We supply palletizing equipment to machine builders, who fit it into end-of-line cells where people work close by. We need a six-axis collaborative palletizing arm with a pedestal and a vacuum gripper for cartons; our own controller stands beside it.

1. Volume and cost: 1,000 a year, at €15,000 or less each without the controller.
2. Payload: 20 kg including the gripper, at 1,700 mm reach to the wrist centre. Cartons weigh up to 14 kg and stay level, held from above.
3. Pallet: 1,200 × 800 mm, long side toward the arm, near edge 500 mm from the arm's turning axis, stacked to 1,500 mm above the floor. The smallest carton is 300 × 220 mm, and the gripper must not overhang it.
4. Grip: twice a 14 kg carton's weight, with a quarter of the gripping face over an open flap.
5. Motion: a half-turn with full load in 3 s when nobody is near; repeatability ±0.5 mm.
6. People: contact with any moving link is sensed, and a single sensing fault is detected (ISO 10218-1, ISO/TS 15066). Operators teach by guiding the tool end by hand. The collaborative mode shows from across the cell.
7. Life: 20,000 h of palletizing; new grease no more often than every 8,000 h.
8. Environment: arm IP67, 0 to 40 °C. The gripper works dry.
9. Supply: 200 V, 1.5 kW.
10. Size and mass: arm without pedestal and gripper 160 kg at most; floor plate 750 mm square at most.
11. Interfaces: tool flange ISO 9409-1-50-4-M6, with 24 V, 1.5 A and 4 mm air beside it; arm foot on four M16 on a 240 mm square, as some builders use their own frame; controller cable with a size 16 B plug of 72 contacts.
12. Builders must be able to swap the gripper for their own tool with a hex key.

# The design

**Twenty kilograms, stretched out level**

The worst case is the arm level with full load. At the flange, 1,900 mm out, the payload alone puts 20 × 9.81 × 1.9 = 373 N m on the shoulder. With the links I estimate 1,000 N m there and 410 N m at the elbow, both to be confirmed on the first arm. Cartons hang below the wrist, so its motors mainly accelerate them.

**Why it stands on a pedestal**

To set down the farthest top carton, the wrist centre must reach 1.30 m out. It is then 1.92 m up: stack 1.5, approach 0.1, gripper 0.12, wrist 0.2. With the shoulder axis 380 mm above the floor, a 1,700 mm arm gets only 0.72 m out at that height. A 560 mm pedestal raises the axis to 940 mm, and the distance becomes √(1.30² + 0.98²) = 1.63 m. The links are 820 and 880 mm.

The lower arm stands beside the centre plane. The forearm swings out to the same side and the wrist sits beside its end, back in the centre plane, so the last three axes meet in one point. A wrist that stood 148 mm to the side would put 196 N × 0.148 m = 29 N m on the forearm's roll axis with the forearm level.

**Six drives from three sizes**

Planetary gears with 3 arcminutes of backlash would let the flange move 1.7 mm. I take strain wave sets. An ordinary motor on the axis would need 1,065 / (160 × 0.75) = 8.9 N m at the shoulder and would block the cable way. A spur stage puts a smaller, faster motor beside the axis.

| Axes | Motor | Ratios | Rated / peak, N m |
|---|---|---|---|
| S, L | 1 kW | 67:24, 160 | 1,065 / 1,530 |
| U | 600 W | 69:28, 120 | 423 / 800 |
| R, B, T | 150 W | 38:20, 100 | 68 / 200 |

S and L turn at 80°/s, where the motor runs at 5,960 rpm of its 6,000. The L brake holds 4 × 2.79 × 160 = 1,790 N m before losses. Sharing sizes serves the cost aim: one set of parts is made 2,000 times a year and another, but for R's wider case and sensor, 3,000 times.

Crossed roller bearings carry force and tilt. At S, 1,530 N m of tilt gives 2 × 1,530 / 0.1475 = 20.7 kN against 76.8 kN static. R carries the forearm on the small bearing. Even U's full peak there gives 2 × 800 / 0.085 = 18.8 kN against 29.5 kN.

**Feeling a touch**

About a quarter of the motor's torque is lost in the gears, so motor current cannot show a light contact. Each joint gets a spoked 42CrMo4 disc behind its reducer. The bearing takes the side loads and four spokes take the torque. Two opposite spokes serve each of two channels, and the controller must stop the arm when they differ. Three keys on the hand serve guiding, and a green lamp on the wrist shows the mode.

**Two motors in each corner**

Shoulder, elbow and wrist each hold two drives under one slanted cover. Single-joint modules would need more housings and openings to seal. These three housings, both long links and the hand are A356 sand castings on cores. Steel weldments would press on the 160 kg limit, and die-casting tools for links this long are hard to pay back at 1,000 a year. In the lower arm's tube, about 135 mm across with 9 mm walls, 1,530 N m gives only 15 MPa against some 60 MPa of fatigue strength for A356-T6, so stiffness and casting set the wall. The hubs and their openings are still to be calculated. The base does not move and is ductile iron.

The seven covers are moulded in PC-ABS. Plates are laser cut, gaskets die cut, gears hobbed and case hardened, and joint rings turned. The pedestal is welded from S235: two bent 4.76 mm walls between a 19 mm top and a 680 mm square sole.

**Wires inside, gripper cable outside**

The arm's own wires run through a steel tube in every joint, loose in a braid so that they twist over a free length, with a 4 mm hose beside them. Each corner has its own bench-tested harness. These part at twelve plug pairs behind the lower hub's cover and eight under the forearm's hatch.

The arm uses 69 of the 72 contacts. The gripper needs four more, and 2.5 A where the tool socket gives 1.5 A. Its cable therefore runs outside in three straps, and is unplugged when the gripper comes off.

**Water out, grease in**

A face seal at each joint runs on a bonded ring of hard stainless strip, which can be renewed. Covers stand solid on the castings and squeeze 1.5 mm foam to 1 mm. Main bearings are greased for life. The gear rooms have a nipple and a drain under the corner covers.

**A gripper that leaves as one piece**

Sixteen 40 mm cups share one pump. Each has a 0.8 mm nozzle, so an open cup leaks only 4.8 l/min. With four open, the pump keeps −0.48 bar, and twelve cups rated 42 N at −0.6 bar hold 12 × 42 × 0.48 / 0.6 = 403 N. One ring stays on the flange. Two cone-point screws draw the gripper's stud into it. With the cable unplugged and unclipped, backing them out frees the whole gripper. The 6 mm pin that clocks ring and gripper is bonded into the ring and slides in the flange's hole. Pressed into the flange, it would stand 17 mm proud and have to be pulled for a tool made for the bare flange.

**Order of build and service**

Each drive is assembled and run in on the bench, then goes into its housing motor first. The forearm is screwed on from inside the elbow before the U drive blocks the way. Base, lower arm, elbow, wrist and hand follow, each bolted through an opening that is closed afterwards. The harnesses go in as the arm grows, and the covers follow. The arm is craned on to the pedestal by an eyebolt in the elbow. Grease is renewed every 10,000 h. The encoder battery comes out with its own cover while the controller is on.

**Check against the brief**

1. Cost: not costed; suppliers' prices must be added up against €15,000 before release. Shared drives, sand castings and laser-cut plates serve it.
2. Payload and reach: 1,700 mm is met. Holding torque is to be tested, as the margins on my estimates are thin: 6% at L and 3% at U. If the links weigh more than these allow, the axes need larger motors, and L above 1,096 N m a larger gear too. The gripper's estimated 4.5 kg leaves 15.5 kg for a carton.
3. Pallet: met for reach, 1.63 of 1.70 m. Each layer must be built from the far side, as the lower arm would touch a full near row when it reaches one of the far corners. The sole's corner toward the pallet ends 486 mm from the axis. The gripper is 264 × 184 mm, so it stays inside a 300 × 220 mm carton.
4. Grip: 403 N calculated against 275 N, if all twelve cups share alike. With an outer row open, the next row needs 275 × (1/12 + 1/16) = 40 N a cup and has 34 N: missed. It takes stronger cups or a stronger pump, to be tested on real board.
5. Half-turn: 180 / 80 = 2.25 s plus ramps; to be tested. Repeatability: to be tested. Play in S's coupling alone is 13 arcseconds, or 0.12 mm at the flange.
6. Contact sensing and standards: to be tested. Detection of a single fault is not shown: both channels share one board, supply and data pair, whose faults must be analysed. Hand guiding: the keys are there, but they are no enabling device; that and an emergency stop must come with the controller. The mode lamp is there, but the wrist hides it from behind. A second lamp is needed on the far side, and whether they show from across the cell in every pose is to be tested.
7. Life: to be tested. The L gear calculates to 10,000 × (2,000/700) × (688/750)³ = 22,000 h at an estimated 750 N m mean, but only about 9,000 h if always stretched out loaded. A mean of 775 N m would already miss 20,000 h, so it must be worked out from real cycles. Grease interval: 10,000 h planned, to be tested.
8. IP67 and temperature: to be tested. The gripper has an open exhaust.
9. Supply: 200 V is met. 1.5 kW is missed in fast lifts: lifting the stretched arm at 80°/s takes 1,000 × 1.40 / 0.75 = 1.9 kW. The controller must hold L below 64°/s there, and slower still to feed the pump, the brakes and other axes.
10. Arm: 140 kg estimated, to be weighed. Floor plate: 680 mm, met.
11. Interfaces: met, with four M6 on a 50 mm circle, 24 V at 1.5 A and 4 mm air on the hand, four M16 holes on a 240 mm square, and a 16 B socket of 72 contacts.
12. Gripper swap: met, with hex keys for the two changer screws and the cable clip's screw; the cable unplugs by hand. A tool that carries the changer's stud half goes into the ring. For a tool made for the bare flange, the ring's four M6 come out with a hex key too, and the pin comes away with the ring.

Trade-offs I accept: the outside cable has slack for elbow or wrist at its limits, not both, so the controller bars that corner. On this pedestal L must stay within about 150° of upright. A full carton may not be held out sideways, because B's 68 N m carries 20 kg only 0.35 m from its axis.

design.py (build123d, millimetres) builds the pieces and their assembly, and ends with product, the parts list, where each made piece names the folder of its shop programs. Its other words: bodies: what moves as one, the first standing still; joins: how the copies of a body hold; joints: a tree, each at 0 in the pose drawn; couples: gears, screws, belts and cables; order: each copy with the way it comes from, and how far; show: about six seconds of the product at work; stands: false if it is held, hung or bolted down; mounted: what a wall, door or bench holds; yearly: how many are made in a year; spec: the ratings, loads, sizes and flows of such a product; drives: what moves each axis; tools: tool points with their payload; harnesses: wires and cables with their ends, holds and runs, cut to length; tolerances: datums, sizes and fits that matter, by piece. Part 1 of 4:

FILE: design.py
"""Six-axis collaborative palletizing arm, 20 kg at 1700 mm, on its pedestal and with a vacuum gripper."""

from collections import defaultdict
from functools import cache
from math import acos, atan2, copysign, cos, degrees, pi, radians, sin, tan
from types import SimpleNamespace

from build123d import *


class Sizes(SimpleNamespace):
    """A named group of sizes."""

    __hash__, __eq__ = object.__hash__, object.__eq__


# ---------------------------------------------------------------- skeleton and pose

PEDESTAL_H, SHOULDER_H, LOWER_ARM, FOREARM, FLANGE_OUT = 560, 380, 820, 880, 200
L_ANGLE, U_ANGLE, T_ANGLE = 11, -22, 39
B_ANGLE = L_ANGLE - U_ANGLE - 90

# ---------------------------------------------------------------- screws and fits

PITCH = {2.5: 0.45, 3: 0.5, 4: 0.7, 5: 0.8, 6: 1, 8: 1.25, 10: 1.5, 12: 1.75, 16: 2}
TAP_DRILL = {2.5: 2.05, 3: 2.5, 4: 3.3, 5: 4.2, 6: 5, 8: 6.8, 10: 8.5, 12: 10.2, 16: 14}
CLEAR = {2.5: 2.9, 3: 3.4, 4: 4.5, 5: 5.5, 6: 6.6, 8: 9, 10: 11, 12: 13.5, 16: 18}
HEAD = {2.5: 4.5, 3: 5.5, 4: 7, 5: 8.5, 6: 10, 8: 13, 10: 16, 12: 18, 16: 24}
HEX_KEY = {2.5: 2, 3: 2.5, 4: 3, 5: 4, 6: 5, 8: 6, 10: 8, 12: 10, 16: 14}
COUNTERBORE = {4: 8, 5: 9.5, 6: 11, 8: 14}
SLIP, CLOSE, RING_PRESS, LEAD_IN = 0.12, 0.04, 0.02, 0.5  # on the diameter: play of large and of small seats, grip on a bearing's ring
STOCK = 2.5  # cast on faces that are machined
EDGE_BREAK, CAST_EDGE_R = 0.5, 1  # on cut and on cast edges that a hand meets
GASKET_T, REBATE, REBATE_W = 1.5, 1, 4.5  # squeezed by a third when the cover is down solid; "foam" is closed-cell EPDM
COVER_WALL, COVER_LIP, COVER_STOP_D, COVER_ROOT_R, BOSS_ROOT_R = 3, 0.9, 7.4, 1.5, 0.8
SHEET_T, BRIDGE_T, STAY_T = 1.52, 2.28, 3.04  # each is bent on a radius of its thickness
BIG_PIN, SMALL_PIN, PIN_PLAY = Sizes(d=6, length=14, proud=6), Sizes(d=4, length=10, proud=4), 0.1  # clocking dowels
TOOTHED_T, SEAL_RING_T, SLOT_TRAVEL = 0.8, 1, 1.5

# ---------------------------------------------------------------- drive cartridges
# z = 0 is the housing's face, +z points into the driven link, and the motor stands off along +x.
# A strain wave set lasts 10,000 h at gear_rated and 2000 rpm; it bears gear_lasting without end, and gear_peak at start and stop.
# The main bearings have the mounting sizes of RU148X, RU124X and RU85: flush rings, the inner tapped and the outer counterbored, with a seal on each side (UU).

LARGE = Sizes(
    name="50", size=50, ratio=160, gear_rated=688, gear_lasting=1096, gear_peak=1530, gear_grams=(1550, 450, 1200),
    spline_d=170, spline_w=22, spline_pcd=150, spline_n=12, spline_m=8, cup_d=127, room_d=131, cup_l=42, boss_d=76, boss_t=8, boss_pcd=58, boss_m=12, boss_screw=25,
    boss_pin=Sizes(d=8, length=20, proud=7.5, wall=1.5, taper=1.8, slot=0.96, shear_kn=42.76), boss_pin_pcd=64, nipple_r=75, drain_r=50, hub_sink=0,
    pilot_d=206, flange_d=229, flange_t=10, flange_pcd=219, flange_n=20, flange_m=5, flange_screw=20, case_top_d=146, seat_d=137, seat_z=50, gap=20,
    bearing=(90, 210, 25), roller_pcd=147.5, roller=7, static_kn=76.8, bearing_grams=(1860, 3040), inner_pcd=112, outer_pcd=187, ring_m=8, ring_sink=8.6, inner_screw=25, outer_screw=25,
    sensor_d=214, out_n=12, out_pcd=172, out_m=8, out_screw=25, rim_t=13, out_pilot_d=152, web_t=14, hub_d=80, slot_pcd=112, slot_w=22, spoke_w=6, lug=14.5, pin=BIG_PIN,
    module=1.25, teeth=67, pinion_teeth=24, gear_w=12, nose_d=62, nose_flats=59.5, nose_z=7, oldham_neck=72, rub_washer=(63, 80), cam_clip=(59, 2, 7.5, 6), end_m=5, end_screw=12, end_washer=(18, 2), end_sink=4,
    ball=(40, 52, 7), clip=(37.5, 1.75, 6, 4.4), tube_d=38, tube_bore=32, tube_seal=(48, 4), tube_press=0.09,
    adapter_t=30, adapter_wall=10, pocket_d=120, adapter_screw=50, adapter_sink=12,
    motor=80, motor_r=8, motor_pilot=70, motor_pcd=90, motor_n=4, motor_m=6, motor_flange=10, motor_l=(92, 34, 24), shaft_d=16, key=(5, 10.3), rotor_d=44,
    power="1 kW", motor_nm=3.18, brake=4, motor_grams=(1900, 800, 850, 150), plug=("Mini-Fit 2x3", 13.8, 9.6, 9), wire="AWG18", amps=6.4)
MEDIUM = Sizes(
    name="40", size=40, ratio=120, gear_rated=382, gear_lasting=586, gear_peak=800, gear_grams=(820, 280, 600),
    spline_d=135, spline_w=17, spline_pcd=120, spline_n=12, spline_m=6, cup_d=102, room_d=108, cup_l=36, boss_d=64, boss_t=7, boss_pcd=48, boss_m=10, boss_screw=20,
    boss_pin=Sizes(d=6, length=16, proud=6.5, wall=1.2, taper=1.3, slot=0.72, shear_kn=26.04), boss_pin_pcd=54, nipple_r=60, drain_r=38, hub_sink=0,
    pilot_d=188, flange_d=212, flange_t=8, flange_pcd=201, flange_n=12, flange_m=6, flange_screw=20, case_top_d=122, seat_d=115, seat_z=42, gap=18,
    bearing=(80, 165, 22), roller_pcd=124, roller=6, static_kn=50.9, bearing_grams=(1120, 1480), inner_pcd=97, outer_pcd=148, ring_m=5, ring_sink=5.4, inner_screw=16, outer_screw=25,
    sensor_d=169, out_n=10, out_pcd=142, out_m=6, out_screw=20, rim_t=11, out_pilot_d=126, web_t=12, hub_d=70, slot_pcd=100, slot_w=14, spoke_w=4, lug=None, pin=BIG_PIN,
    module=1, teeth=69, pinion_teeth=28, gear_w=10, nose_d=50, nose_flats=47.5, nose_z=7, oldham_neck=56, rub_washer=(50, 62), cam_clip=(47, 2, 6.9, 5.1), end_m=5, end_screw=12, end_washer=(18, 2), end_sink=5,
    ball=(30, 42, 7), clip=(28.6, 1.5, 5, 3.5), tube_d=28, tube_bore=23, tube_seal=(35, 4), tube_press=0.07,
    adapter_t=26, adapter_wall=9, pocket_d=92, adapter_screw=45, adapter_sink=7,
    motor=60, motor_r=5, motor_pilot=50, motor_pcd=70, motor_n=4, motor_m=5, motor_flange=7, motor_l=(102, 34, 24), shaft_d=14, key=(5, 9.3), rotor_d=32,
    power="600 W", motor_nm=1.91, brake=2.2, motor_grams=(1150, 450, 480, 120), plug=("Mini-Fit 2x3", 13.8, 9.6, 9), wire="AWG20", amps=4.5)
SMALL = Sizes(
    name="25", size=25, ratio=100, gear_rated=87, gear_lasting=140, gear_peak=200, gear_grams=(210, 84, 126),
    spline_d=85, spline_w=10, spline_pcd=75, spline_n=16, spline_m=4, cup_d=63, room_d=67, cup_l=26, boss_d=40, boss_t=5, boss_pcd=30, boss_m=6, boss_screw=16,
    boss_pin=Sizes(d=4, length=12, proud=4.5, wall=0.8, taper=0.75, slot=0.48, shear_kn=11.24), boss_pin_pcd=33, nipple_r=39.5, drain_r=22, hub_sink=1.5,
    pilot_d=112, flange_d=135, flange_t=6, flange_pcd=127.5, flange_n=8, flange_m=4, flange_screw=12, case_top_d=83, seat_d=79, seat_z=36, gap=14,
    bearing=(55, 120, 15), roller_pcd=85, roller=4.5, static_kn=29.5, bearing_grams=(370, 630), inner_pcd=65, outer_pcd=105, ring_m=5, ring_sink=5.4, inner_screw=16, outer_screw=16,
    sensor_d=124, out_n=8, out_pcd=104, out_m=5, out_screw=16, rim_t=9, out_pilot_d=90, web_t=9, hub_d=45, slot_pcd=59, slot_w=10, spoke_w=3, lug=45, pin=SMALL_PIN,
    module=1, teeth=38, pinion_teeth=20, gear_w=7, nose_d=32, nose_flats=30.5, nose_z=4.5, oldham_neck=35, rub_washer=(32, 45), cam_clip=(30.3, 1.5, 5.2, 3.6), end_m=3, end_screw=8, end_washer=(9, 1), end_sink=3,
    ball=(20, 27, 4), clip=(19, 1.2, 4, 2.6), tube_d=18, tube_bore=15, tube_seal=(24, 3), tube_press=0.055,
    adapter_t=20, adapter_wall=7, pocket_d=58, adapter_screw=30, adapter_sink=7,
    motor=40, motor_r=3, motor_pilot=30, motor_pcd=46, motor_n=2, motor_m=4, motor_flange=5, motor_l=(72, 34, 22), shaft_d=8, key=(3, 5.4), rotor_d=20,
    power="150 W", motor_nm=0.48, brake=0.55, motor_grams=(400, 110, 220, 70), plug=("Micro-Fit 2x3", 9.9, 6.9, 6), wire="AWG24", amps=1.6)
# R carries the whole forearm: it has the small drive in a wider case, and a wider sensor whose screws go in from the elbow.
ROLL = Sizes(**vars(SMALL) | dict(name="25R", pilot_d=149, flange_d=169, flange_t=7, flange_pcd=160, flange_n=12, flange_m=5, flange_screw=20, gap=16,
                                  sensor_d=144, lug=None, out_pcd=132, out_screw=25, web_t=11))
ROLL_SCREWS = (20, 60, 100, 160)  # degrees each way from the side of the elbow's cover
DRIVES, EFFICIENCY = (LARGE, MEDIUM, SMALL, ROLL), 0.75

CASE_PILOT_L, SPIGOT_H, SENSOR_SKIRT, RELIEF, CUP_WALL, CUP_GAP = 6, 3, 4, 1, 1, 2
LUGS, LUG_W, SCALLOP_W, SCALLOP_DEPTH = 4, 10, 9.5, 3
O_CORD, O_GROOVE_W, O_GROOVE_D, O_GROOVE_Z = 1.5, 2, 1.15, -3
HUB_SEAL_W, COLLAR_T, MOTOR_PILOT_H, BOSS_N, SPOKES, CLIP_PLAY, SHAFT_SHORT = 5, 3, 3, 8, 4, 0.1, 0.3
BOSS_PINS, SPACER_T, SHOULDER_W = 4, 1.5, 1.5
FLOAT, OLDHAM_PLAY, OLDHAM_WALL, OLDHAM_NECK_H, TENON_W, TENON_H, RUB_T, CAM_END_PLAY = 0.5, 0.07, 7, 1.5, 8, 3, 1, 0.15
NIPPLE_M, NIPPLE_L, GREASE_WAY, CHANNEL_W, CHANNEL_DEPTH, DRAIN_M, DRAIN_PROUD = 6, 5.5, 3, 4.76, 2, 8, 1.5
BOARD_D, BOARD_BORE, BOARD_T, BOARD_PCD, STANDOFF_H, HUB_SINK_D = 86, 36, 1.6, 77, 6, 72
BOARD_Z, TONGUE_W = BRIDGE_T + STANDOFF_H, 10
GAUGE_PAD_R, GAUGE_PADS, GAUGE_PITCH, GAUGE_LEAD_D, GAUGE_HOLE, GRID_L, FOIL_T, COAT_T = 34.5, 3, 1.6, 0.4, 0.8, 6, 0.3, 0.9
LOW_BRIDGE, MIDDLE_BRIDGE = Sizes(name="Cable bridge", x=-7, h=22), Sizes(name="Middle cable bridge", x=-7, h=36)
HIGH_BRIDGE, LONG_BRIDGE = Sizes(name="High cable bridge", x=-9, h=62), Sizes(name="Long cable bridge", x=-7, h=130)
BRIDGES = dict(S=HIGH_BRIDGE, L=HIGH_BRIDGE, U=HIGH_BRIDGE, R=LONG_BRIDGE, B=MIDDLE_BRIDGE, T=LOW_BRIDGE)
STAY_W = 12
LONG_STAY = Sizes(name="Long cable stay", x=-7, y=25, turn=0, h=60, foot=21, holes=(9, 16), m=3)
AXIS_STAY = Sizes(**vars(LONG_STAY) | dict(name="Axis cable stay", x=0, turn=-90, h=77))  # it faces the axis from the edge of the tube's mouth
PLUG_STAY = Sizes(name="Plug stay", x=11, y=-LARGE.out_pcd / 2, turn=0, h=90, foot=23, holes=(10, 18), m=4)
HOSE_D, COUPLER_D, COUPLER_L, COUPLER_OFF, COUPLER_LUG_T, COUPLER_H = 4, 9.5, 32, 8, 3, 23

for j in DRIVES:
    j.offset = j.module * (j.teeth + j.pinion_teeth) / 2
    j.back_z = -j.spline_w - j.adapter_t
    j.floor_z = j.back_z + j.adapter_wall
    j.gear_z = j.floor_z + COLLAR_T
    j.roof_z = j.cup_l - j.boss_t + CUP_WALL + CUP_GAP
    j.rim_z = j.seat_z + j.bearing[2]
    j.skirt_z = j.rim_z - SENSOR_SKIRT
    j.relief_d = 2 * j.roller_pcd - j.seat_d
    j.link_seat_d = j.sensor_d + 1
    j.link_z = j.rim_z + j.rim_t
    j.top_z = j.link_z + SPIGOT_H
    j.flange_thread = j.flange_screw - j.flange_t + 2
    j.lip_t = j.flange_thread + 6
    j.ball_seat = j.ball[1] - RING_PRESS
    j.adapter_d = j.spline_d + 5
    j.rated = min(j.gear_lasting, int(j.motor_nm * j.teeth / j.pinion_teeth * j.ratio * EFFICIENCY))
    j.stay = LONG_STAY if j is LARGE else Sizes(**vars(AXIS_STAY) | dict(y=j.tube_bore / 2 + 1.5))
    j.face_z, j.cam_z, j.clip_z = j.gear_z + j.gear_w, 2 - j.spline_w, j.nose_z + SPACER_T
    j.spoke_z = j.top_z - j.hub_sink
    j.seal_z = j.spoke_z - j.tube_seal[1] - 2

# ---------------------------------------------------------------- corner housings
# The pitch joint's barrel points along -x, the roll joint's along -z, and the cover leans between +x and +z.

SHOULDER = Sizes(name="Shoulder", pitch=LARGE, pitch_r=122, pitch_l=141, roll=LARGE, roll_r=116, roll_l=142, bowl=128, rim=60, slant=42, dome=36, wall=8, blend=10)
ELBOW = Sizes(name="Elbow", pitch=MEDIUM, pitch_r=112, pitch_l=143, roll=ROLL, roll_r=86, roll_l=124, bowl=116, rim=68, slant=42, dome=30, wall=7, blend=10)
WRIST = Sizes(name="Wrist", pitch=SMALL, pitch_r=74, pitch_l=80, roll=SMALL, roll_r=69, roll_l=88, bowl=None, rim=36, slant=45, wall=6, blend=8)
WRIST_BOWL = [(-68, 40, 44), (-47, 67, 67), (-26, 86, 78), (-5, 100, 81), (16, 108, 82), (36, 110, 82)]  # height, half length, half width
WRIST_DOME = [(0, 110, 82), (17, 108, 80.5), (34, 104, 78.5), (50, 96, 75.5), (62, 84, 71), (70, 70, 64), (74, 57, 54)]
WRIST_FULL, WRIST_FACET, SCOOP_W, SCOOP_Y, SCOOP_Z = 2.3, 120, 76, 69, 16
LAMP_X, LAMP_D, LAMP_HOLE, LAMP_GASKET_T, LAMP_GAP = 12, 26, 16, 1, 0.8
RING_SEAT, RING_PROUD, RING_SEAL_W, RING_LEDGE, SEAL_GRIP, LIP_BEND = 3, 3, 3, 1.5, 0.2, 0.6
WEAR_T, WEAR_W = 0.61, 5.5
TICK_D, TICK_L, TICKS = 2.4, 6, dict(S=0, L=180, U=180, R=0, B=180, T=0)  # the ticks on a ring and on the next link line up at the axis's zero
ACCESS_M, ACCESS_Z, ACCESS_PLUG_L = 10, 108, 8  # two M10 x 1 plugs in the elbow's back
EYE_AT, EYE_Z, EYE_M, EYE_THREAD, EYE_SEAT_D, EYE_BOSS_H = [(-96, 0)], 110, 12, 22, 31, 32  # for a DIN 580 M12 eyebolt in the elbow's back
RIM_W, LIP_T, SCREW_IN, EAR_R = 7, 14, 8, 6.5  # the seat of every cover
EARTH_IN, EARTH_EAR_R, EARTH_THREAD = 14, 12, 9  # an ear for the earth screw under each corner's cover
COVER_M, COVER_SCREW, COVER_THREAD, WELL_R = 4, 10, 8, 4.2
WELL_SILL_Z, WELL_SILL_W = 21, 6  # the wrist cover's wells open over a sill, where they would run out to a feather edge

# ---------------------------------------------------------------- lower arm and forearm

ARM_WALL, FOREARM_WALL = 9, 7
ARM_TUBE = [(40, -280, 5, 60, 64), (130, -287, 44, 65, 67), (225, -296, 76, 67, 68), (320, -300, 95, 67, 68), (410, -298, 102, 67, 68),
            (500, -292, 97, 67, 68), (595, -280, 79, 66, 68), (690, -259, 47, 65, 66), (780, -236, 5, 62, 60)]  # z, centre x and y, half sizes
L_HUB = [(161, 122, 0), (195, 122, 0), (228, 122, 0), (260, 121, 2), (291, 118, 5), (319, 113, 9), (343, 106, 12)]  # distance out, radius, lean
U_HUB = [(161, 112, 0), (186, 112, 0), (211, 112, 0), (236, 109, 3), (260, 105, 7), (283, 99, 11), (303, 91, 15)]
HUB_DOME = 16
FOREARM_TUBE = [(140, 0, 86, 86), (215, -1, 86, 86), (295, -7, 81, 82), (375, -23, 69, 74), (455, -48, 56, 64), (535, -80, 46, 55),
                (615, -112, 41, 50), (695, -135, 38, 49), (775, -146, 35, 53), (855, -148, 32, 56)]  # distance out, centre x, half sizes
B_HUB = [(94, 74, 0), (115, 74, 0), (136, 74, 0), (156, 74, 20), (176, 73, 54), (196, 71, 70)]  # distance out, radius, tip
HATCH_X, HATCH_Z, HATCH_LEAN, HATCH, HATCH_FULL = 66, -358, 14, (62, 40), 3
TIE_BAR, TIE_BAR_SINK, HATCH_COUPLER = (14, 8), 22, [(0, 25.5)]  # cast across the hatch for the plug pairs and the hose's coupler
# Two round bars slant across each long link's tube, a hand's reach from its openings: middle, slant in y-z, and the slope of the harness that is tied on
CROSS_BAR_D, CROSS_BAR_L = 10, 180
ARM_BARS = [((-293, 64, 185), 25, (-0.05, 0.35)), ((-276, 73, 615), -30, (0, -0.3))]
FOREARM_BARS = [((-48, 0, -455), 40, (0.5, 0)), ((-145, 0, -765), 40, (0.3, 0))]
LOW_DOME = [(0, 0), (7, 2), (12, 7), (14, 14)]  # height and inset of the forearm's two covers

# ---------------------------------------------------------------- base and pedestal

FOOT, FOOT_T, FOOT_R, FOOT_BOLTS, FOOT_M, DOWEL_D, DOWELS = 286, 24, 18, 240, 16, 12, [(-128, -90), (128, -90)]
DOWEL_DEPTH, FOOT_SEAT_D = 13, 32
FOOT_LUG, FOOT_LUG_X, FOOT_LUG_OUT = (50, 24), 100, 6
SKIRT, SKIRT_H, SKIRT_DRAFT, NICHE_AT, NICHE_R = 280, 118, 3, 150, 76
NECK_R, NECK_BORE, FLARE_R, FLARE_Z = 116, 218, 130, 165
FEED_PAD_D, FEED_PAD_AT, FEED_HEAD_D, FEED_HEAD_H = 60, 148, 90, 60  # inside the skirt's two risered corners, they carry the melt up to the web
BOX_W, BOX_Y, PANEL_Z, PANEL, PANEL_T, WINDOW = 156, 176, 57, (140, 98), 7.94, (108, 66)
PANEL_SCREW, PANEL_THREAD, BLIND_THREAD = 16, 10, 5
RATING_PLATE, RATING_Z, DATA_PLATE, DATA_X, DATA_Z = (104, 72), 64, (50, 50), 33, 54
EARTH_BAR, EARTH_BAR_X, EARTH_BAR_SCREWS, EARTH_WAYS, EARTH_PITCH = (8, 92), -71, 82, 10, 6.5
DOOR, DOOR_ARCH, DOOR_R, DOOR_Z, DOOR_T, DOOR_SINK, DOOR_GAP = (96, 74), 30, 6, 65, 3.04, 1.5, 0.5  # the arched battery cover
DOOR_SCREWS = [(42, -30), (41, 10), (0, 30), (-41, 10), (-42, -30)]
DOOR_WINDOW, BATTERY_AT, DOOR_WALL, DOOR_THREAD = (64, 40), (0, -4), 12.5, 6.5
FLOOR_D, FLOOR_HOLE, FLOOR_PCD, FLOOR_SINK, FLOOR_LIP = 232, 200, 216, 7, 19
INLET_AT, INLET_CUT, INLET_SCREWS, AIR_AT = (0, 11), (86, 35), (103, 32), (42, -21)  # size 16 B housing
TOP, TOP_T, TOP_R, PEDESTAL_TURN, PEDESTAL_Y = 560, 19.05, 14, 45, -18
COLUMN, COLUMN_T, COLUMN_R, LIFTING_HOLE, LIFTING_Z = 548, 4.76, 6, 40, 440
SOLE, SOLE_T, SOLE_R, SOLE_HOLE, ANCHORS = 680, 9.53, 30, 480, 620
SPARE_HOLES, SPARE_M = [(185, 185), (225, 185), (185, 225), (225, 225)], 12

# ---------------------------------------------------------------- hand and gripper; z runs on from the last cartridge

HAND_R, HAND_BORE, HAND_ROOM, HAND_END, HAND_DRAFT = 68, 127, 119, 100, 1.2
PAD_OUT, BUTTON_PAD_W, SIDE_PAD_W, PAD_Z, PORT_Z = 72, 62, 30, 58, 85
FLANGE_Z = FLANGE_OUT - WRIST.roll_l
PLATE_D, PLATE_T, PLATE_SINK, PLATE_PCD, PLATE_M = 126, 8, 2, 113, 5
ISO_PILOT, ISO_RECESS, ISO_PCD, ISO_M, ISO_PIN = 63, 31.5, 50, 6, 6  # ISO 9409-1-50-4-M6
BUTTON_Z, BEZEL, BEZEL_SINK, BEZEL_H, BUTTON_PITCH, BUTTON_D, BEZEL_SCREWS, BUTTON_WINDOW = 80, (54, 22), 7, 6.4, 11, 8, 42, (30, 14)
BEZEL_ROOT_R, BEZEL_BOSS_D, BEZEL_RIBS = 0.8, 5.2, (16, 18.4)
KEYPAD, KEYPAD_H, KEYPAD_BEAD, SWITCH_H, KEY_GAP, BEZEL_THREAD = (35, 15), 4.6, 0.6, 1.9, 0.3, 5
CHANGER_D, CHANGER_H, CHANGER_BORE, CHANGER_PCD, CHANGER_START = 71, 27, 22, 54, 45
CHANGER_PILOT, CHANGER_RING_H, CHANGER_FLOOR, STUD_D, STUD_L, LEAD_BORE = 30, 12, 4, 25, 14, 16
LOCK_M, LOCK_L, LOCK_TIP, LOCK_PILOT, LOCK_DRAW = 8, 25, 2, 3, 0.3  # two cone-point screws lock the changer
LID_EDGES, CUP_PLATE_EDGE = (5, 3), 3
LID, LID_T, LID_R, GRIPPER_X, GRIPPER_TURN = (264, 184), 9.53, 14, 30, -135
TUB_TOP, TUB_FOOT, TUB_H, TUB_R, TUB_WALL, TUB_FLOOR, PLENUM, PLENUM_H = (258, 178), (236, 162), 54, 14, 4.5, 9, (206, 134), 3
CUP_PLATE_T, CUP_D, CUP_H, CUP_PITCH, G18, G18_PITCH = 6.35, 40, 26, (60, 42), 9.728, 0.907  # G1/8
CUP_BORE, NOZZLE_D, NOZZLE_L = 5, 0.8, 1.5
FILTER_D, FILTER_T, FILTER_AT = 26, 3, (50, 30)
PUMP, PUMP_AT, PUMP_SCREWS, VENT_D = (64, 96, 36), (52, 0), (44, 110), 8
PUMP_PAD_H, PUMP_RING_D, PUMP_CORD, PUMP_RING_SINK = 5, 13, 2, 1.5
STRAP_T, TOOL_CABLE_D, LOOP_D = 3, 6, 9
CLAMP_T, CLAMP_W, CLAMP_SCREW, CLAMP_AT, CLAMP_TURN = 1.5, 10, 10, (-47, 64), 30


# ================================================================ sketches and features used throughout


def polar(r, angle):
    return r * cos(radians(angle)), r * sin(radians(angle))


def circle_of(pcd, count, start=0.0):
    return [polar(pcd / 2, start + 360 * k / count) for k in range(count)]


def corners(w, h, at=(0, 0)):
    return [(at[0] + u * w / 2, at[1] + v * h / 2) for u, v in ((1, 1), (-1, 1), (-1, -1), (1, -1))]


def outline(points, plane=Plane.XZ):
    """A polygon; a third number rounds that corner."""
    with BuildSketch() as sketch:
        Polygon(*[p[:2] for p in points], align=None)
        for x, y, r in (p for p in points if len(p) > 2):
            fillet(sketch.vertices().sort_by_distance((x, y, 0))[0], r)
    face = sketch.face()
    return plane * (face if face.normal_at().Z > 0 else -face)


def band(bore, d, z0, z1):
    """The section of a plain ring."""
    return outline([(bore / 2, z0), (d / 2, z0), (d / 2, z1), (bore / 2, z1)])


def discs(points, d, z, plane=Plane.XY):
    with BuildSketch(plane.offset(z)) as sketch:
        with Locations(*points):
            Circle(d / 2)
    return sketch.sketch


def pad(size, r, z, at=(0, 0), plane=Plane.XY):
    with BuildSketch(plane.offset(z)) as sketch:
        with Locations(at):
            SlotOverall(*size) if r == size[1] / 2 else RectangleRounded(*size, r)
    return sketch.sketch


def pin_slot(d, at):
    """The second of two locating fits is a slot along x."""
    return pad((d + SLOT_TRAVEL, d), d / 2, 0, at)


def drill(points, d, z, depth, plane=Plane.XY):
    """Holes from the level z; a negative depth goes down."""
    extrude(discs(points, d, z, plane), depth, mode=Mode.SUBTRACT)


def tap(points, m, z, depth, plane=Plane.XY):
    """Blind threads, drilled two pitches deeper."""
    drill(points, m, z, depth, plane)
    drill(points, TAP_DRILL[m], z + depth, copysign(2 * PITCH[m], depth), plane)


def pin_seat(at, pin, z, way, plane=Plane.XY):
    """The reamed hole that holds a dowel: m6 in H7, both drawn at the nominal size."""
    drill(at, pin.d, z, way * (pin.length - pin.proud), plane)


def pin_hole(at, pin, z, way, plane=Plane.XY):
    """The hole that slips over a dowel."""
    drill(at, pin.d + PIN_PLAY, z, way * (pin.proud + 1), plane)


def tick(r, angle, z, way, plane=Plane.XY):
    drill([polar(r, angle)], TICK_D, z, way * TICK_L, plane)


def blend(part, radius):
    """Rounds the seam that the last feature made."""
    fillet(part.edges(Select.NEW), radius)


def face_on(part, plane):
    """The largest face that lies in a plane."""
    return part.faces().filter_by(plane).filter_by(lambda f: abs(plane.to_local_coords(f.center()).Z) < 0.01).sort_by(SortBy.AREA)[-1]


def rims(face, points):
    """The edges of a face's holes at these places."""
    return [e for w in face.inner_wires() for x, y in points if (w.bounding_box().center() - Vector(x, y, face.center().Z)).length < 0.01 for e in w.edges()]


def smooth(points):
    return Face(Wire([Edge.make_spline([Vector(*p) for p in points], periodic=True, parameters=list(range(len(points) + 1)))]))


def oval_point(a, b, angle, full=2):
    c, s = (round(v, 9) for v in polar(1, angle))
    return copysign(a * abs(c) ** (2 / full), c), copysign(b * abs(s) ** (2 / full), s)


def oval(a, b, full=2):
    """An ellipse, or a fuller outline of the same size."""
    ways = [polar(1, 22.5 * k) for k in range(16)]
    return smooth([(a * c / (r := (abs(c) ** full + abs(s) ** full) ** (1 / full)), b * s / r) for c, s in ways])


def egg_point(r, tip, angle):
    c, s = polar(1, angle)
    return r * c + tip * ((1 + c) / 2) ** 4, r * s


def egg(r, tip):
    """A circle drawn out by tip toward +x."""
    return smooth([egg_point(r, tip, 180 + 15 * k) for k in range(24)])


def round_face(r):
    return Face(Wire.make_circle(r))


BACKLASH = 0.06


def gear_outline(module, teeth, z):
    """Involute teeth of 20 degrees, the first on +x."""
    pitch = module * teeth / 2
    base, root, tip = pitch * cos(radians(20)), pitch - 1.25 * module, pitch + module
    involute = lambda r: tan(a := acos(min(base / r, 1))) - a
    half = lambda r: ((pi * module / 2 - BACKLASH) / (2 * pitch) + involute(pitch) - involute(r)) * 180 / pi
    start = max(base, root)
    edges = []
    for at in (360 * k / teeth for k in range(teeth)):
        for side in (-1, 1):
            edges.append(Edge.make_three_point_arc(*[polar(r, at + side * half(r)) for r in (start, pitch, tip)]))
            if start > root:
                edges.append(Edge.make_line(polar(root, at + side * half(root)), polar(start, at + side * half(start))))
        edges.append(Edge.make_three_point_arc(polar(tip, at - half(tip)), polar(tip, at), polar(tip, at + half(tip))))
        edges.append(Edge.make_three_point_arc(polar(root, at + half(root)), polar(root, at + 180 / teeth), polar(root, at + 360 / teeth - half(root))))
    face = Face(Wire.combine(edges, 1e-6)[0])
    return Plane.XY.offset(z) * (face if face.normal_at().Z > 0 else -face)


# ================================================================ drive cartridges


def flange_holes(j):
    return circle_of(j.flange_pcd, j.flange_n, 180 / j.flange_n)


def spline_holes(j):
    """The circular spline's holes, less the two that the motor stands over."""
    return circle_of(j.spline_pcd, j.spline_n, 180 / j.spline_n)[1:-1]


def boss_holes(j):
    return circle_of(j.boss_pcd, BOSS_N, 180 / BOSS_N)


def boss_pins(j):
    return circle_of(j.boss_pin_pcd, BOSS_PINS)


def grease_inlet(j):
    """Inlet and drain lie between the two motors of a corner, on the side of its cover."""
    return [(0, -j.nipple_r)]


def grease_drain(j):
    return [(0, -j.drain_r)]


def inner_holes(j):
    return circle_of(j.inner_pcd, j.out_n, 180 / j.out_n)


def outer_holes(j):
    return circle_of(j.outer_pcd, j.out_n, 90)


def out_holes(j):
    """Where the link is screwed to the torque sensor."""
    if j is ROLL:
        return [polar(j.out_pcd / 2, 270 + side * angle) for angle in ROLL_SCREWS for side in (-1, 1)]
    return circle_of(j.out_pcd, j.out_n, 90 + 180 / j.out_n)


def case_pin(j):
    return [(-j.flange_pcd / 2, 0)]


def link_pin(j):
    return [polar(j.out_pcd / 2, 90 + 90 / j.out_n)]


def earth_hole(j):
    """In a link's web, between two of its bolts."""
    return [(j.out_pcd / 2, 0)]


def motor_holes(j, x=0.0):
    return [(x + u, v) for u, v in circle_of(j.motor_pcd, j.motor_n, 45)]


def stay_holes(stay):
    return [(stay.x - u, stay.y - v) for u, v in (polar(r, stay.turn) for r in stay.holes)]


BOARD_HOLES = circle_of(BOARD_PCD, 2, 90)
BOARD_THREAD = 6
SPOKE_ANGLES = [360 * (k + 0.5) / SPOKES for k in range(SPOKES)]
GAUGE_LEADS = [(GAUGE_PAD_R, (k - (GAUGE_PADS - 1) / 2) * GAUGE_PITCH) for k in range(GAUGE_PADS)]
GAUGE_HOLES = [tuple(Vector(p).rotate(Axis.Z, angle))[:2] for angle in SPOKE_ANGLES for p in GAUGE_LEADS]

for j in DRIVES:
    j.spline_thread = j.adapter_screw - (j.adapter_t - j.adapter_sink) - j.spline_w + 2
    j.inner_head_z = j.roof_z + j.ring_m
    j.shaft_end = j.adapter_wall + COLLAR_T + j.gear_w + 1 - j.end_sink - SHAFT_SHORT
    j.boss_thread = j.boss_screw - j.boss_t + 3
    j.boss_pin_depth = j.boss_pin.length - j.boss_pin.proud
    j.motor_thread = j.adapter_wall + 2
    j.slot_half = 180 / SPOKES - (j.slot_w + j.spoke_w) / j.slot_pcd * 180 / pi


def gear_case_profile(j):
    pilot, spigot, spline, room, c = (j.pilot_d - SLIP) / 2, j.bearing[0] / 2, j.spline_d / 2, j.room_d / 2, LEAD_IN
    top, bore = j.seat_z + SPIGOT_H, j.hub_d / 2 + 1
    return [(spline + c, -CASE_PILOT_L), (pilot - c, -CASE_PILOT_L), (pilot, c - CASE_PILOT_L), (pilot, 0), (j.flange_d / 2, 0), (j.flange_d / 2, j.flange_t),
            (spline + 3, j.flange_t), (spline + 1, j.flange_t + 2), (j.case_top_d / 2, j.seat_z - RELIEF), (j.seat_d / 2, j.seat_z),
            (spigot, j.seat_z), (spigot, top - c), (spigot - c, top), (bore, top), (bore, j.roof_z), (room, j.roof_z), (room, 0), (spline, 0), (spline, c - CASE_PILOT_L)]


def make_gear_case(j):
    with BuildPart() as part:
        revolve(outline(gear_case_profile(j)), Axis.Z)
        if j is ROLL:  # the forearm's screws and their driver pass here
            drill(out_holes(j), COUNTERBORE[j.out_m], j.flange_t, -j.flange_t - CASE_PILOT_L)
        else:
            revolve(band(j.pilot_d - 2 * O_GROOVE_D, j.pilot_d, O_GROOVE_Z - O_GROOVE_W / 2, O_GROOVE_Z + O_GROOVE_W / 2), Axis.Z, mode=Mode.SUBTRACT)
        drill(flange_holes(j), CLEAR[j.flange_m], 0, j.flange_t)
        drill(case_pin(j), j.pin.d + PIN_PLAY, 0, j.flange_t)
        tap(spline_holes(j), j.spline_m, 0, j.spline_thread)
        drill(inner_holes(j), COUNTERBORE[j.ring_m], 0, j.inner_head_z)
        drill(inner_holes(j), CLEAR[j.ring_m], 0, j.seat_z)
        with BuildSketch():  # this channel leads new grease to the far side of the teeth
            with Locations((0, -j.nipple_r / 2)):
                SlotCenterToCenter(j.nipple_r, CHANNEL_W, rotation=90)
        extrude(amount=CHANNEL_DEPTH, mode=Mode.SUBTRACT)
    return part.part


def sensor_profile(j):
    """The small sensors carry board and bridge on the rim; their hub and spokes lie lower, so that nothing rubs across the spokes."""
    hub, boss, bore, seal, c = j.hub_d / 2, j.boss_d / 2, j.tube_d / 2 + 1, j.tube_seal[0] / 2, LEAD_IN
    rim, pilot, nose = j.sensor_d / 2, (j.out_pilot_d - SLIP) / 2, j.cup_l - 2
    sink = [(HUB_SINK_D / 2, j.top_z), (HUB_SINK_D / 2, j.spoke_z)] if j.hub_sink else []
    return [(boss + 0.3, nose), (hub - c, nose), (hub, nose + 1.5), (hub, j.skirt_z), (rim, j.skirt_z),
            (rim, j.link_z), (pilot, j.link_z), (pilot, j.top_z - c), (pilot - c, j.top_z), *sink, (seal + c, j.spoke_z), (seal, j.spoke_z - 1), (seal, j.seal_z),
            (bore, j.seal_z), (bore, j.cup_l), (boss, j.cup_l), (boss, nose + 0.3)]


def scallops(j):
    """Where the case's screws stand close, the rim is cut back to let them pass, and the skirt remains as lugs: three points on each cut's centre line."""
    r = j.sensor_d / 2 - SCALLOP_DEPTH + SCALLOP_W / 2
    half = 180 / LUGS - (LUG_W + SCALLOP_W) / r * 90 / pi
    return [[polar(r, j.lug + 360 * (k + 0.5) / LUGS + s * half) for s in (1, 0, -1)] for k in range(LUGS)] if j.lug else []


def make_torque_sensor(j):
    """The hub takes the flexspline's torque, and the spokes pass it to the rim, whose skirt centres it on the main bearing's ground outside."""
    hub, relief, skirt, c = j.hub_d / 2 + 1, j.relief_d / 2, j.bearing[1] / 2, LEAD_IN
    with BuildPart() as part:
        revolve(outline(sensor_profile(j)), Axis.Z)
        revolve(outline([(hub, j.skirt_z), (skirt + c, j.skirt_z), (skirt, j.skirt_z + c), (skirt, j.rim_z), (relief, j.rim_z), (relief, j.rim_z + RELIEF), (hub, j.rim_z + RELIEF)]),
                Axis.Z, mode=Mode.SUBTRACT)
        with BuildSketch(Plane.XY.offset(j.top_z)):
            for k in range(SPOKES):
                middle = 360 * k / SPOKES
                SlotArc(Edge.make_three_point_arc(*[polar(j.slot_pcd / 2, middle + s * j.slot_half) for s in (-1, 0, 1)]), j.slot_w)
            for arc in scallops(j):
                SlotArc(Edge.make_three_point_arc(*arc), SCALLOP_W)
        extrude(amount=j.skirt_z - j.top_z, mode=Mode.SUBTRACT)
        drill(outer_holes(j), j.ring_m, j.rim_z, j.rim_t)
        drill(out_holes(j), CLEAR[j.out_m] if j is ROLL else j.out_m, j.skirt_z, j.link_z - j.skirt_z)
        pin_seat(link_pin(j), j.pin, j.link_z, -1)
        tap(boss_holes(j), j.boss_m, j.cup_l, j.boss_thread)
        drill(boss_pins(j), j.boss_pin.d, j.cup_l, j.boss_pin_depth)
        tap(BOARD_HOLES, 3, j.top_z, -BOARD_THREAD)
    return part.part


def adapter_outline(j):
    with BuildSketch() as sketch:
        Circle(j.adapter_d / 2)
        with Locations((j.offset, 0)):
            RectangleRounded(j.motor, j.motor, j.motor_r)
        fillet(sketch.vertices().filter_by(lambda v: abs(Vector(v).length - j.adapter_d / 2) < 0.01 and v.X > 0), 9)
    return sketch.sketch


def make_motor_adapter(j):
    """Its rim centres it on the circular spline, and with it the input gear."""
    with BuildPart() as part:
        extrude(Plane.XY.offset(j.back_z) * adapter_outline(j), j.adapter_t + SPIGOT_H)
        drill([(0, 0)], j.spline_d, -j.spline_w, SPIGOT_H)
        chamfer(part.edges(Select.LAST).filter_by(GeomType.CIRCLE).sort_by(Axis.Z)[-1], LEAD_IN)
        drill([(0, 0)], j.pocket_d, j.floor_z, j.adapter_t)
        drill([(0, 0)], j.ball[0], j.back_z, j.adapter_wall)
        chamfer(part.edges(Select.LAST).filter_by(GeomType.CIRCLE).sort_by(Axis.Z)[-1], LEAD_IN)
        drill([(j.offset, 0)], j.module * (j.pinion_teeth + 2) + 2, j.back_z, j.adapter_t)
        drill([(j.offset, 0)], j.motor_pilot, j.back_z, MOTOR_PILOT_H)
        drill(spline_holes(j), CLEAR[j.spline_m], j.back_z, j.adapter_t)
        drill(spline_holes(j), COUNTERBORE[j.spline_m], j.back_z, j.adapter_sink)
        tap(motor_holes(j, j.offset), j.motor_m, j.back_z, j.motor_thread)
        drill(stay_holes(j.stay), 3, j.back_z, j.adapter_wall)
        tap(grease_inlet(j), NIPPLE_M, j.back_z, NIPPLE_L + 2)
        drill(grease_inlet(j), GREASE_WAY, j.back_z, j.adapter_t)
        drill(grease_drain(j), DRAIN_M, j.back_z, j.adapter_wall)
    return part.part


def cable_tube_profile(j):
    bore, seat, tube, end, c = j.tube_bore / 2, j.ball[0] / 2, j.tube_d / 2, j.top_z - 0.6, LEAD_IN
    tight, collar, flare = seat + j.tube_press / 2, seat + SHOULDER_W, min(1.5, tube - bore - 0.7)
    mouth = [(bore + flare, 0), (bore + 0.4 * flare, 0.6 * flare), (bore, 2 * flare)]
    return [(tight - c, j.back_z), (tight, j.back_z + 1), (tight, j.floor_z), (collar, j.floor_z), (collar, j.gear_z), (seat, j.gear_z), (seat, j.clip_z + 4), (tube, j.clip_z + 7),
            (tube, end - 1), (tube - 0.4, end), *((r, end - z) for r, z in mouth), *((r, j.back_z + z) for r, z in mouth[::-1])]


def make_cable_tube(j):
    """It stands still in the adapter, carries the input gear's bearings and shields the wires, whose sleeve slides over its flared mouths.
    Its press fit takes the wave generator's thrust, and stays tight when the motor has warmed the aluminium."""
    with BuildPart() as part:
        revolve(outline(cable_tube_profile(j)), Axis.Z)
        revolve(band(j.clip[0], j.ball[0], j.clip_z, j.clip_z + j.clip[1] + CLIP_PLAY), Axis.Z, mode=Mode.SUBTRACT)  # DIN 471 groove
    return part.part


def bearing_spacer_profile(j):
    bore, rim = (j.ball[0] + SLIP) / 2, j.ball[0] / 2 + SHOULDER_W
    return [(bore, 0), (rim, 0), (rim, SPACER_T), (bore, SPACER_T)]


def make_bearing_spacer(j):
    """It touches the inner ring alone, and keeps the circlip's lugs off the turning outer ring."""
    with BuildPart() as part:
        revolve(outline(bearing_spacer_profile(j)), Axis.Z)
    return part.part


def input_gear_profile(j):
    seat, width, tip, nose, end, c = j.ball_seat / 2, j.ball[2], j.module * (j.teeth + 2) / 2, j.nose_d / 2, j.nose_z, 0.3
    return [(seat + c, j.gear_z), (tip, j.gear_z), (tip, j.face_z), (nose, j.face_z), (nose, end - LEAD_IN), (nose - LEAD_IN, end), (seat + c, end),
            (seat, end - c), (seat, end - width), (seat - 1, end - width), (seat - 1, j.gear_z + width), (seat, j.gear_z + width), (seat, j.gear_z + c)]


def double_d(d, flats, z, corner=0):
    with BuildSketch(Plane.XY.offset(z)) as sketch:
        Circle(d / 2)
        Rectangle(d + 1, flats, mode=Mode.INTERSECT)
        if corner:
            fillet(sketch.vertices().filter_by(lambda v: abs(v.Y) > 1), corner)
    return sketch.sketch


def make_input_gear(j):
    """Two ground flats on its nose drive the Oldham ring; the gear's face and a circlip take the wave generator's thrust."""
    with BuildPart() as part:
        extrude(gear_outline(j.module, j.teeth, j.gear_z), j.gear_w)
        extrude(double_d(j.nose_d, j.nose_flats, j.nose_z), j.face_z - j.nose_z)
        profile = input_gear_profile(j)
        revolve(outline([(0, j.gear_z), (0, j.nose_z + 1), (j.nose_d, j.nose_z + 1), (j.nose_d, j.nose_z - LEAD_IN), *profile[4:], profile[0]]), Axis.Z, mode=Mode.SUBTRACT)
        revolve(band(j.cam_clip[0], j.nose_d + 1, 0, j.cam_clip[1] + CLIP_PLAY), Axis.Z, mode=Mode.SUBTRACT)  # DIN 471 groove
    return part.part


def oldham_profile(j):
    bore, neck, rim, step, top = j.nose_flats / 2 - 0.5, j.oldham_neck / 2, j.nose_d / 2 + OLDHAM_WALL, j.face_z + OLDHAM_NECK_H, j.cam_z + TENON_H
    return [(bore, j.face_z), (neck, j.face_z), (neck, step), (rim, step), (rim, top - LEAD_IN), (rim - LEAD_IN, top), (bore, top)]


def oldham_bore(j, z=0):
    return double_d(j.nose_d + FLOAT, j.nose_flats + OLDHAM_PLAY, z, 3.3)


def make_oldham_ring(j):
    """It slides along the gear's flats, and the wave generator slides across on its tenons: so that floats 0.2 each way and centres itself in the teeth.
    The two plays come to 13 to 37 seconds of arc at the joint."""
    with BuildPart() as part:
        revolve(outline(oldham_profile(j)), Axis.Z)
        with Locations(*[(side * (TENON_W + j.nose_d) / 2, 0, j.cam_z) for side in (-1, 1)]):
            Box(j.nose_d, 2 * j.nose_d, TENON_H, align=(Align.CENTER, Align.CENTER, Align.MIN), mode=Mode.SUBTRACT)
        extrude(oldham_bore(j), j.face_z, mode=Mode.SUBTRACT)
    return part.part


def pinion_profile(j):
    bore, sink, tip, width, c = j.shaft_d / 2, j.end_washer[0] / 2 + 0.5, j.module * (j.pinion_teeth + 2) / 2, j.gear_w + 2, 0.3
    return [(bore + c, 0), (tip, 0), (tip, width), (sink + c, width), (sink, width - c), (sink, width - j.end_sink), (bore, width - j.end_sink), (bore, c)]


def make_pinion(j):
    """A screw and a washer in its recess clamp it against the shoulder of the motor's shaft."""
    with BuildPart() as part:
        extrude(gear_outline(j.module, j.pinion_teeth, 0), j.gear_w + 2)
        profile = pinion_profile(j)
        revolve(outline([(0, 0), (0, j.gear_w + 2), *profile[3:], profile[0]]), Axis.Z, mode=Mode.SUBTRACT)
        Box(j.key[1], j.key[0], j.gear_w + 2, align=(Align.MIN, Align.CENTER, Align.MIN), mode=Mode.SUBTRACT)  # DIN 6885 keyway
    return part.part


def make_circular_spline(j):  # the strain wave set is drawn round and without its teeth
    with BuildPart() as part:
        revolve(band(j.cup_d + 0.2, j.spline_d - 0.02, -j.spline_w, 0), Axis.Z)
        drill(circle_of(j.spline_pcd, j.spline_n, 180 / j.spline_n), CLEAR[j.spline_m], 0, -j.spline_w)
        drill(grease_inlet(j), GREASE_WAY, 0, -j.spline_w)  # a spare pin hole passes the grease
    return part.part


def make_flexspline(j):
    """The pilot in the sensor's hub alone centres it. Its 12.9 screws, at 128, 74 or 15 N m, grip 1,590, 900 or 200 N m, and so carry the working torque.
    Four spring pins back them up in a hard stop: these alone shear at 2,730, 1,400 or 370 N m, 1.5 times peak and brake or more."""
    r, floor, bore, boss = j.cup_d / 2, j.cup_l - j.boss_t, j.tube_d / 2 + 1, j.boss_d / 2 - 0.01
    with BuildPart() as part:
        revolve(outline([(r - 1.5, -j.spline_w + 1), (r, -j.spline_w + 1), (r, 0), (r - 0.7, 2), (r - 0.7, floor + CUP_WALL, 2), (boss, floor + CUP_WALL),
                         (boss, j.cup_l), (bore, j.cup_l), (bore, floor), (r - 1.5, floor, 1.2)]), Axis.Z)
        drill(boss_holes(j), CLEAR[j.boss_m], floor, j.boss_t)
        drill(boss_pins(j), j.boss_pin.d, floor, j.boss_t)
    return part.part


def make_wave_generator(j):
    r, bore, recess, floor = j.cup_d / 2 - 1.55, (j.nose_d + FLOAT) / 2, j.rub_washer[1] / 2 + 1, -RUB_T - CAM_END_PLAY
    with BuildPart() as part:
        revolve(outline([(bore, j.cam_z), (r, j.cam_z), (r, -1), (r - 1, 0), (recess, 0), (recess, floor), (bore, floor)]), Axis.Z)
        with Locations((0, 0, j.cam_z)):
            Box(TENON_W + OLDHAM_PLAY, j.nose_d + 2 * OLDHAM_WALL + 2, TENON_H + 0.3, align=(Align.CENTER, Align.CENTER, Align.MIN), mode=Mode.SUBTRACT)
    return part.part


def make_main_bearing_inner(j):  # the rollers are drawn as one ridge on it
    bore, r, top, middle, half = j.bearing[0] / 2, j.roller_pcd / 2 - 0.25, j.rim_z, (j.seat_z + j.rim_z) / 2, 0.7 * j.roller
    with BuildPart() as part:
        revolve(outline([(bore + LEAD_IN, j.seat_z), (r, j.seat_z), (r, middle - half), (r + half, middle), (r, middle + half), (r, top), (bore, top), (bore, j.seat_z + LEAD_IN)]), Axis.Z)
        drill(inner_holes(j), j.ring_m, j.seat_z, j.bearing[2])
    return part.part


def make_main_bearing_outer(j):
    r, rim, low, middle, half = j.roller_pcd / 2 + 0.25, j.bearing[1] / 2 - 0.01, j.seat_z, (j.seat_z + j.rim_z) / 2, 0.7 * j.roller - 0.47
    with BuildPart() as part:
        revolve(outline([(r, low), (rim, low), (rim, j.rim_z - LEAD_IN), (rim - LEAD_IN, j.rim_z), (r, j.rim_z), (r, middle + half), (r + half, middle), (r, middle - half)]), Axis.Z)
        drill(outer_holes(j), CLEAR[j.ring_m], low, j.bearing[2])
        drill(outer_holes(j), COUNTERBORE[j.ring_m], low, j.ring_sink)
    return part.part


def make_ball_bearing_inner(j):  # balls and seals are drawn as one ridge on it
    bore, r, w, c = j.ball[0] / 2, j.ball[1] / 2 - 1.2, j.ball[2], 0.45
    with BuildPart() as part:
        revolve(outline([(bore, c), (bore + c, 0), (bore + 1.5, 0), (bore + 1.5, 0.3), (r - 0.02, 0.3), (r - 0.02, w / 2 - 1), (r + 0.38, w / 2), (r - 0.02, w / 2 + 1),
                         (r - 0.02, w - 0.3), (bore + 1.5, w - 0.3), (bore + 1.5, w), (bore + c, w), (bore, w - c)]), Axis.Z)
    return part.part


def make_ball_bearing_outer(j):
    rim, r, w, c = j.ball[1] / 2, j.ball[1] / 2 - 1.2, j.ball[2], 0.45
    with BuildPart() as part:
        revolve(outline([(r, 0), (rim - c, 0), (rim, c), (rim, w - c), (rim - c, w), (r, w), (r, w / 2 + 1), (r + 0.4, w / 2), (r, w / 2 - 1)]), Axis.Z)
    return part.part

def make_circlip(groove, t, lug, width):
    """DIN 471: it thins toward its two lugs."""
    r = groove / 2
    with BuildPart() as part:
        with BuildSketch():
            with Locations((-0.2 * width, 0)):
                Circle(r + 0.8 * width)
            Rectangle(r + lug, 3 * lug, align=(Align.MIN, Align.CENTER))
            Circle(r + lug, mode=Mode.INTERSECT)
            Circle(r, mode=Mode.SUBTRACT)
            Rectangle(groove, lug, align=(Align.MIN, Align.CENTER), mode=Mode.SUBTRACT)
        extrude(amount=t)
    return part.part


def make_lip_seal(shaft, d, width):  # drawn as fitted; free, its lip is smaller and its case larger
    r, rim = shaft / 2, d / 2
    with BuildPart() as part:
        revolve(outline([(r, 0.4), (r + 1, 0.4), (r + 1.4, width - 1), (rim - 1.2, width - 1), (rim - 1.2, 0), (rim - 0.4, 0), (rim, 0.4), (rim, width), (r + 0.6, width), (r, 1.2)]), Axis.Z)
    return part.part


def make_o_ring(bore, cord):
    with BuildPart() as part:
        Torus((bore + cord) / 2 - 0.1, cord / 2)
    return part.part


def motor_section(j, z):
    """The square frame with its corners cut back for the screws."""
    with BuildSketch(Plane.XY.offset(z)) as sketch:
        Rectangle(j.motor, j.motor)
        Rectangle(j.motor_pcd - HEAD[j.motor_m] - 2, j.motor_pcd - HEAD[j.motor_m] - 2, rotation=45, mode=Mode.INTERSECT)
    return sketch.sketch


def rotor_profile(j, play=0.0):
    """Shaft, magnets, brake disc and code disc."""
    stator, brake, _ = j.motor_l
    steps = [(j.shaft_d / 2 + 1, 3 + j.adapter_wall * bool(play), -14), (j.rotor_d / 2, -14, 12 - stator), (j.shaft_d / 2, 12 - stator, -stator - 8),
             (0.36 * j.motor, -stator - 8, -stator - 12), (j.shaft_d / 2 - 1, -stator - 12, -stator - brake - 6), (0.25 * j.motor, -stator - brake - 6, -stator - brake - 8)]
    points = []
    for k, (r, z0, z1) in enumerate(steps):
        room = 10 * play * (1 if k % 2 else -1)
        points += [(r + (10 * play if k % 2 else play), z0 + room), (r + (10 * play if k % 2 else play), z1 - room)]
    return [(0, points[0][1]), *points, (0, points[-1][1])]


def socket_mouth(j, kind):
    """Where the power or the encoder plug goes in."""
    z = -0.45 * j.motor_l[0] if kind == "power" else -sum(j.motor_l) + j.motor_l[2] / 2
    return Plane((0, -(j.motor / 2 + j.plug[3] + 1 if kind == "power" else 0.38 * j.motor + 5), z), x_dir=(1, 0, 0), z_dir=(0, -1, 0))


def make_motor_stator(j):
    _, w, h, deep = j.plug
    with BuildPart() as part:
        extrude(pad((j.motor, j.motor), j.motor_r, 0), -j.motor_flange)
        extrude(motor_section(j, -j.motor_flange), j.motor_flange - j.motor_l[0])
        revolve(outline([(0, 0), (j.motor_pilot / 2 - 0.01, 0), (j.motor_pilot / 2 - 0.01, 2), (j.motor_pilot / 2 - LEAD_IN, 2.5), (0, 2.5)]), Axis.Z)
        drill(motor_holes(j), CLEAR[j.motor_m], 0, -j.motor_flange)
        extrude(pad((w + 3, h + 3), 1, 0, plane=socket_mouth(j, "power")), -deep - 2)
        extrude(pad((w + 0.4, h + 0.4), 0.1, 0, plane=socket_mouth(j, "power")), -deep, mode=Mode.SUBTRACT)
        revolve(outline(rotor_profile(j, 0.04)), Axis.Z, mode=Mode.SUBTRACT)
    return part.part


def make_motor_brake(j):
    with BuildPart() as part:
        extrude(motor_section(j, -j.motor_l[0]), -j.motor_l[1])
        revolve(outline(rotor_profile(j, 0.04)), Axis.Z, mode=Mode.SUBTRACT)
    return part.part


def make_motor_encoder(j):
    start, end = -sum(j.motor_l[:2]), -sum(j.motor_l)
    with BuildPart() as part:
        revolve(outline([(0, start), (0.38 * j.motor, start), (0.38 * j.motor, end, 3), (0, end)]), Axis.Z)
        extrude(pad((13, 7), 1, 0, plane=socket_mouth(j, "encoder")), -8)
        extrude(pad((10.4, 4.6), 0.1, 0, plane=socket_mouth(j, "encoder")), -3, mode=Mode.SUBTRACT)  # JST GH 7
        revolve(outline(rotor_profile(j, 0.04)), Axis.Z, mode=Mode.SUBTRACT)
    return part.part


def make_motor_rotor(j):  # its key is drawn in one with the shaft
    shoulder = j.adapter_wall + COLLAR_T - 1
    with BuildPart() as part:
        revolve(outline(rotor_profile(j)), Axis.Z)
        extrude(discs([(0, 0)], j.shaft_d + 2, 0), shoulder)
        extrude(discs([(0, 0)], j.shaft_d - 0.025, shoulder), j.shaft_end - shoulder)
        with Locations((0, 0, j.shaft_end)):
            Box(j.key[1] - 0.3, j.key[0] - 0.02, j.shaft_end - shoulder - 0.5, align=(Align.MIN, Align.CENTER, Align.MAX))
        tap([(0, 0)], j.end_m, j.shaft_end, -j.end_screw)
    return part.part


def make_sensor_board():
    with BuildPart() as part:
        revolve(band(BOARD_BORE, BOARD_D, 0, BOARD_T), Axis.Z)
        drill(BOARD_HOLES, 3.2, 0, BOARD_T)
        drill(GAUGE_HOLES, GAUGE_HOLE, 0, BOARD_T)
    return part.part


def make_gauge_bridge(j):
    """A foil with half a bridge reads the shear in one spoke; its three leads rise beyond the spoke's root and are soldered through the board.
    Each channel has two opposite spokes to itself, so side loads cancel and a failed bond shows as a difference. At the peak torque a bridge gives 1.1 to 1.4 mV/V."""
    start, end = min(GAUGE_PAD_R, (j.slot_pcd - GRID_L) / 2), max(GAUGE_PAD_R, (j.slot_pcd + GRID_L) / 2)
    with BuildPart() as part:
        extrude(pad((end - start, j.spoke_w - 0.4), 0.2, 0, ((start + end) / 2, 0)), FOIL_T)
        extrude(pad((GAUGE_PITCH, GAUGE_PADS * GAUGE_PITCH), 0.2, 0, (GAUGE_PAD_R, 0)), FOIL_T)
        extrude(discs(GAUGE_LEADS, GAUGE_LEAD_D, 0), j.hub_sink + BOARD_Z + BOARD_T + 1)
    return part.part


def make_gauge_cover(j):
    """It keeps damp and grease off the grids."""
    with BuildPart() as part:
        extrude(pad((GRID_L + 2, j.spoke_w + 0.6), 0.5, 0, (j.slot_pcd / 2, 0)), COAT_T)
        add(make_gauge_bridge(j), mode=Mode.SUBTRACT)
    return part.part


def make_standoff():
    with BuildPart() as part:
        with BuildSketch():
            RegularPolygon(2.75, 6, major_radius=False)
        extrude(amount=STANDOFF_H)
        extrude(discs([(0, 0)], 3, 0), -6)
        drill([(0, 0)], 3, STANDOFF_H, -5.2)
    return part.part


def angle_section(x, foot, height, width, t):
    """A bent strip whose upright has its outer face at x and whose foot points to -x."""
    return outline([(x - foot, 0), (x, 0, 2 * t), (x, height), (x - t, height), (x - t, t, t), (x - foot, t)], Plane.XZ.offset(-width / 2))


BRIDGE_HALF = [(-15, 16), (-2, 33), (5, 33), (5, 43), (-6, 43), (-23, 20)]


def make_cable_bridge(bridge):
    """The harness is tied to the end of its tongue, which is as long as the link has room for, so that the joint's twist spreads along the axis."""
    with BuildPart() as part:
        extrude(outline(BRIDGE_HALF + [(x, -y) for x, y in BRIDGE_HALF[::-1]], Plane.XY), BRIDGE_T)
        extrude(angle_section(bridge.x, 10, bridge.h, TONGUE_W, BRIDGE_T), TONGUE_W)
        drill(BOARD_HOLES, CLEAR[3], 0, BRIDGE_T)
    return part.part


def make_cable_stay(stay):
    """The harness is tied to its end between the two motors; in the lower hub, it carries the plug pairs and the hose's coupler."""
    with BuildPart() as part:
        extrude(angle_section(0, stay.foot, stay.h, STAY_W, STAY_T), STAY_W)
        drill([(-u, 0) for u in stay.holes], CLEAR[stay.m], 0, STAY_T)
        if stay is PLUG_STAY:
            drill([(0, COUPLER_H)], 3, 0, -STAY_T, Plane.YZ)
    return part.part


def make_hose_coupler():
    """It lies along y, beside the lug for its screw."""
    centre = [(COUPLER_OFF, COUPLER_D / 2)]
    with BuildPart() as part:
        extrude(discs(centre, COUPLER_D - 0.2, 0, Plane.XZ), COUPLER_L / 2, both=True)
        extrude(pad((COUPLER_OFF + 4, 8), 2, 0, (COUPLER_OFF / 2 - 2, 0)), COUPLER_LUG_T)
        drill(centre, HOSE_D, -COUPLER_L / 2, COUPLER_L, Plane.XZ)
        drill([(0, 0)], 3.2, 0, COUPLER_LUG_T)
    return part.part


def joint_ring_profile(r, j):
    bore, seat, rim, top, ledge, c = r - 1, r - 1 + RING_LEDGE, r + RING_PROUD, j.gap - 1, j.gap - WEAR_T - RING_SEAL_W, LEAD_IN
    return [(bore + c, -RING_SEAT), (rim - 1, -RING_SEAT), (rim, 1 - RING_SEAT), (rim, top - 1), (rim - 1, top), (seat + c, top), (seat, top - c), (seat, ledge), (bore, ledge), (bore, c - RING_SEAT)]


def make_joint_ring(r, j):
    """It hides the cartridge's screws; the joint's outer seal is pressed in down to its ledge."""
    with BuildPart() as part:
        revolve(outline(joint_ring_profile(r, j)), Axis.Z)
        tick(r + RING_PROUD, 0, j.gap - 1, -1)
    return part.part


def make_joint_seal(r):  # its steel case is drawn in one with the rubber
    """Its lip presses on the wear ring of the next link."""
    case, tip = r - 1 + RING_LEDGE + SEAL_GRIP / 2, RING_SEAL_W + LIP_BEND
    with BuildPart() as part:
        revolve(outline([(case - LEAD_IN, 0), (case, LEAD_IN), (case, 2), (r - 1, 2), (r - 2, 1.5), (r - 3, tip), (r - 4.5, tip), (r - 3.5, 1), (r - 3.5, 0)]), Axis.Z)
    return part.part


def make_wear_ring(r):
    """The seal's track: hard-rolled stainless strip, bonded all over to the link's end face. Warmed, it peels off for renewal."""
    with BuildPart() as part:
        revolve(band(2 * (r - 1 - WEAR_W), 2 * (r - 1), 0, WEAR_T), Axis.Z)
    return part.part


def make_screw(m, length):
    with BuildPart() as part:
        revolve(outline([(0, -length), (0.4 * m, -length), (m / 2, 0.1 * m - length), (m / 2, 0), (HEAD[m] / 2, 0), (HEAD[m] / 2, 0.9 * m), (HEAD[m] / 2 - 0.1 * m, m), (0, m)]), Axis.Z)
        with BuildSketch(Plane.XY.offset(m)):
            RegularPolygon(HEX_KEY[m] / 2, 6, major_radius=False)
        extrude(amount=-0.55 * m, mode=Mode.SUBTRACT)
    return part.part


def make_pipe_plug(m):  # its taper is left off
    with BuildPart() as part:
        Cylinder(m / 2, ACCESS_PLUG_L, align=(Align.CENTER, Align.CENTER, Align.MAX))
        with BuildSketch():
            RegularPolygon(m / 4, 6, major_radius=False)
        extrude(amount=-4, mode=Mode.SUBTRACT)
    return part.part
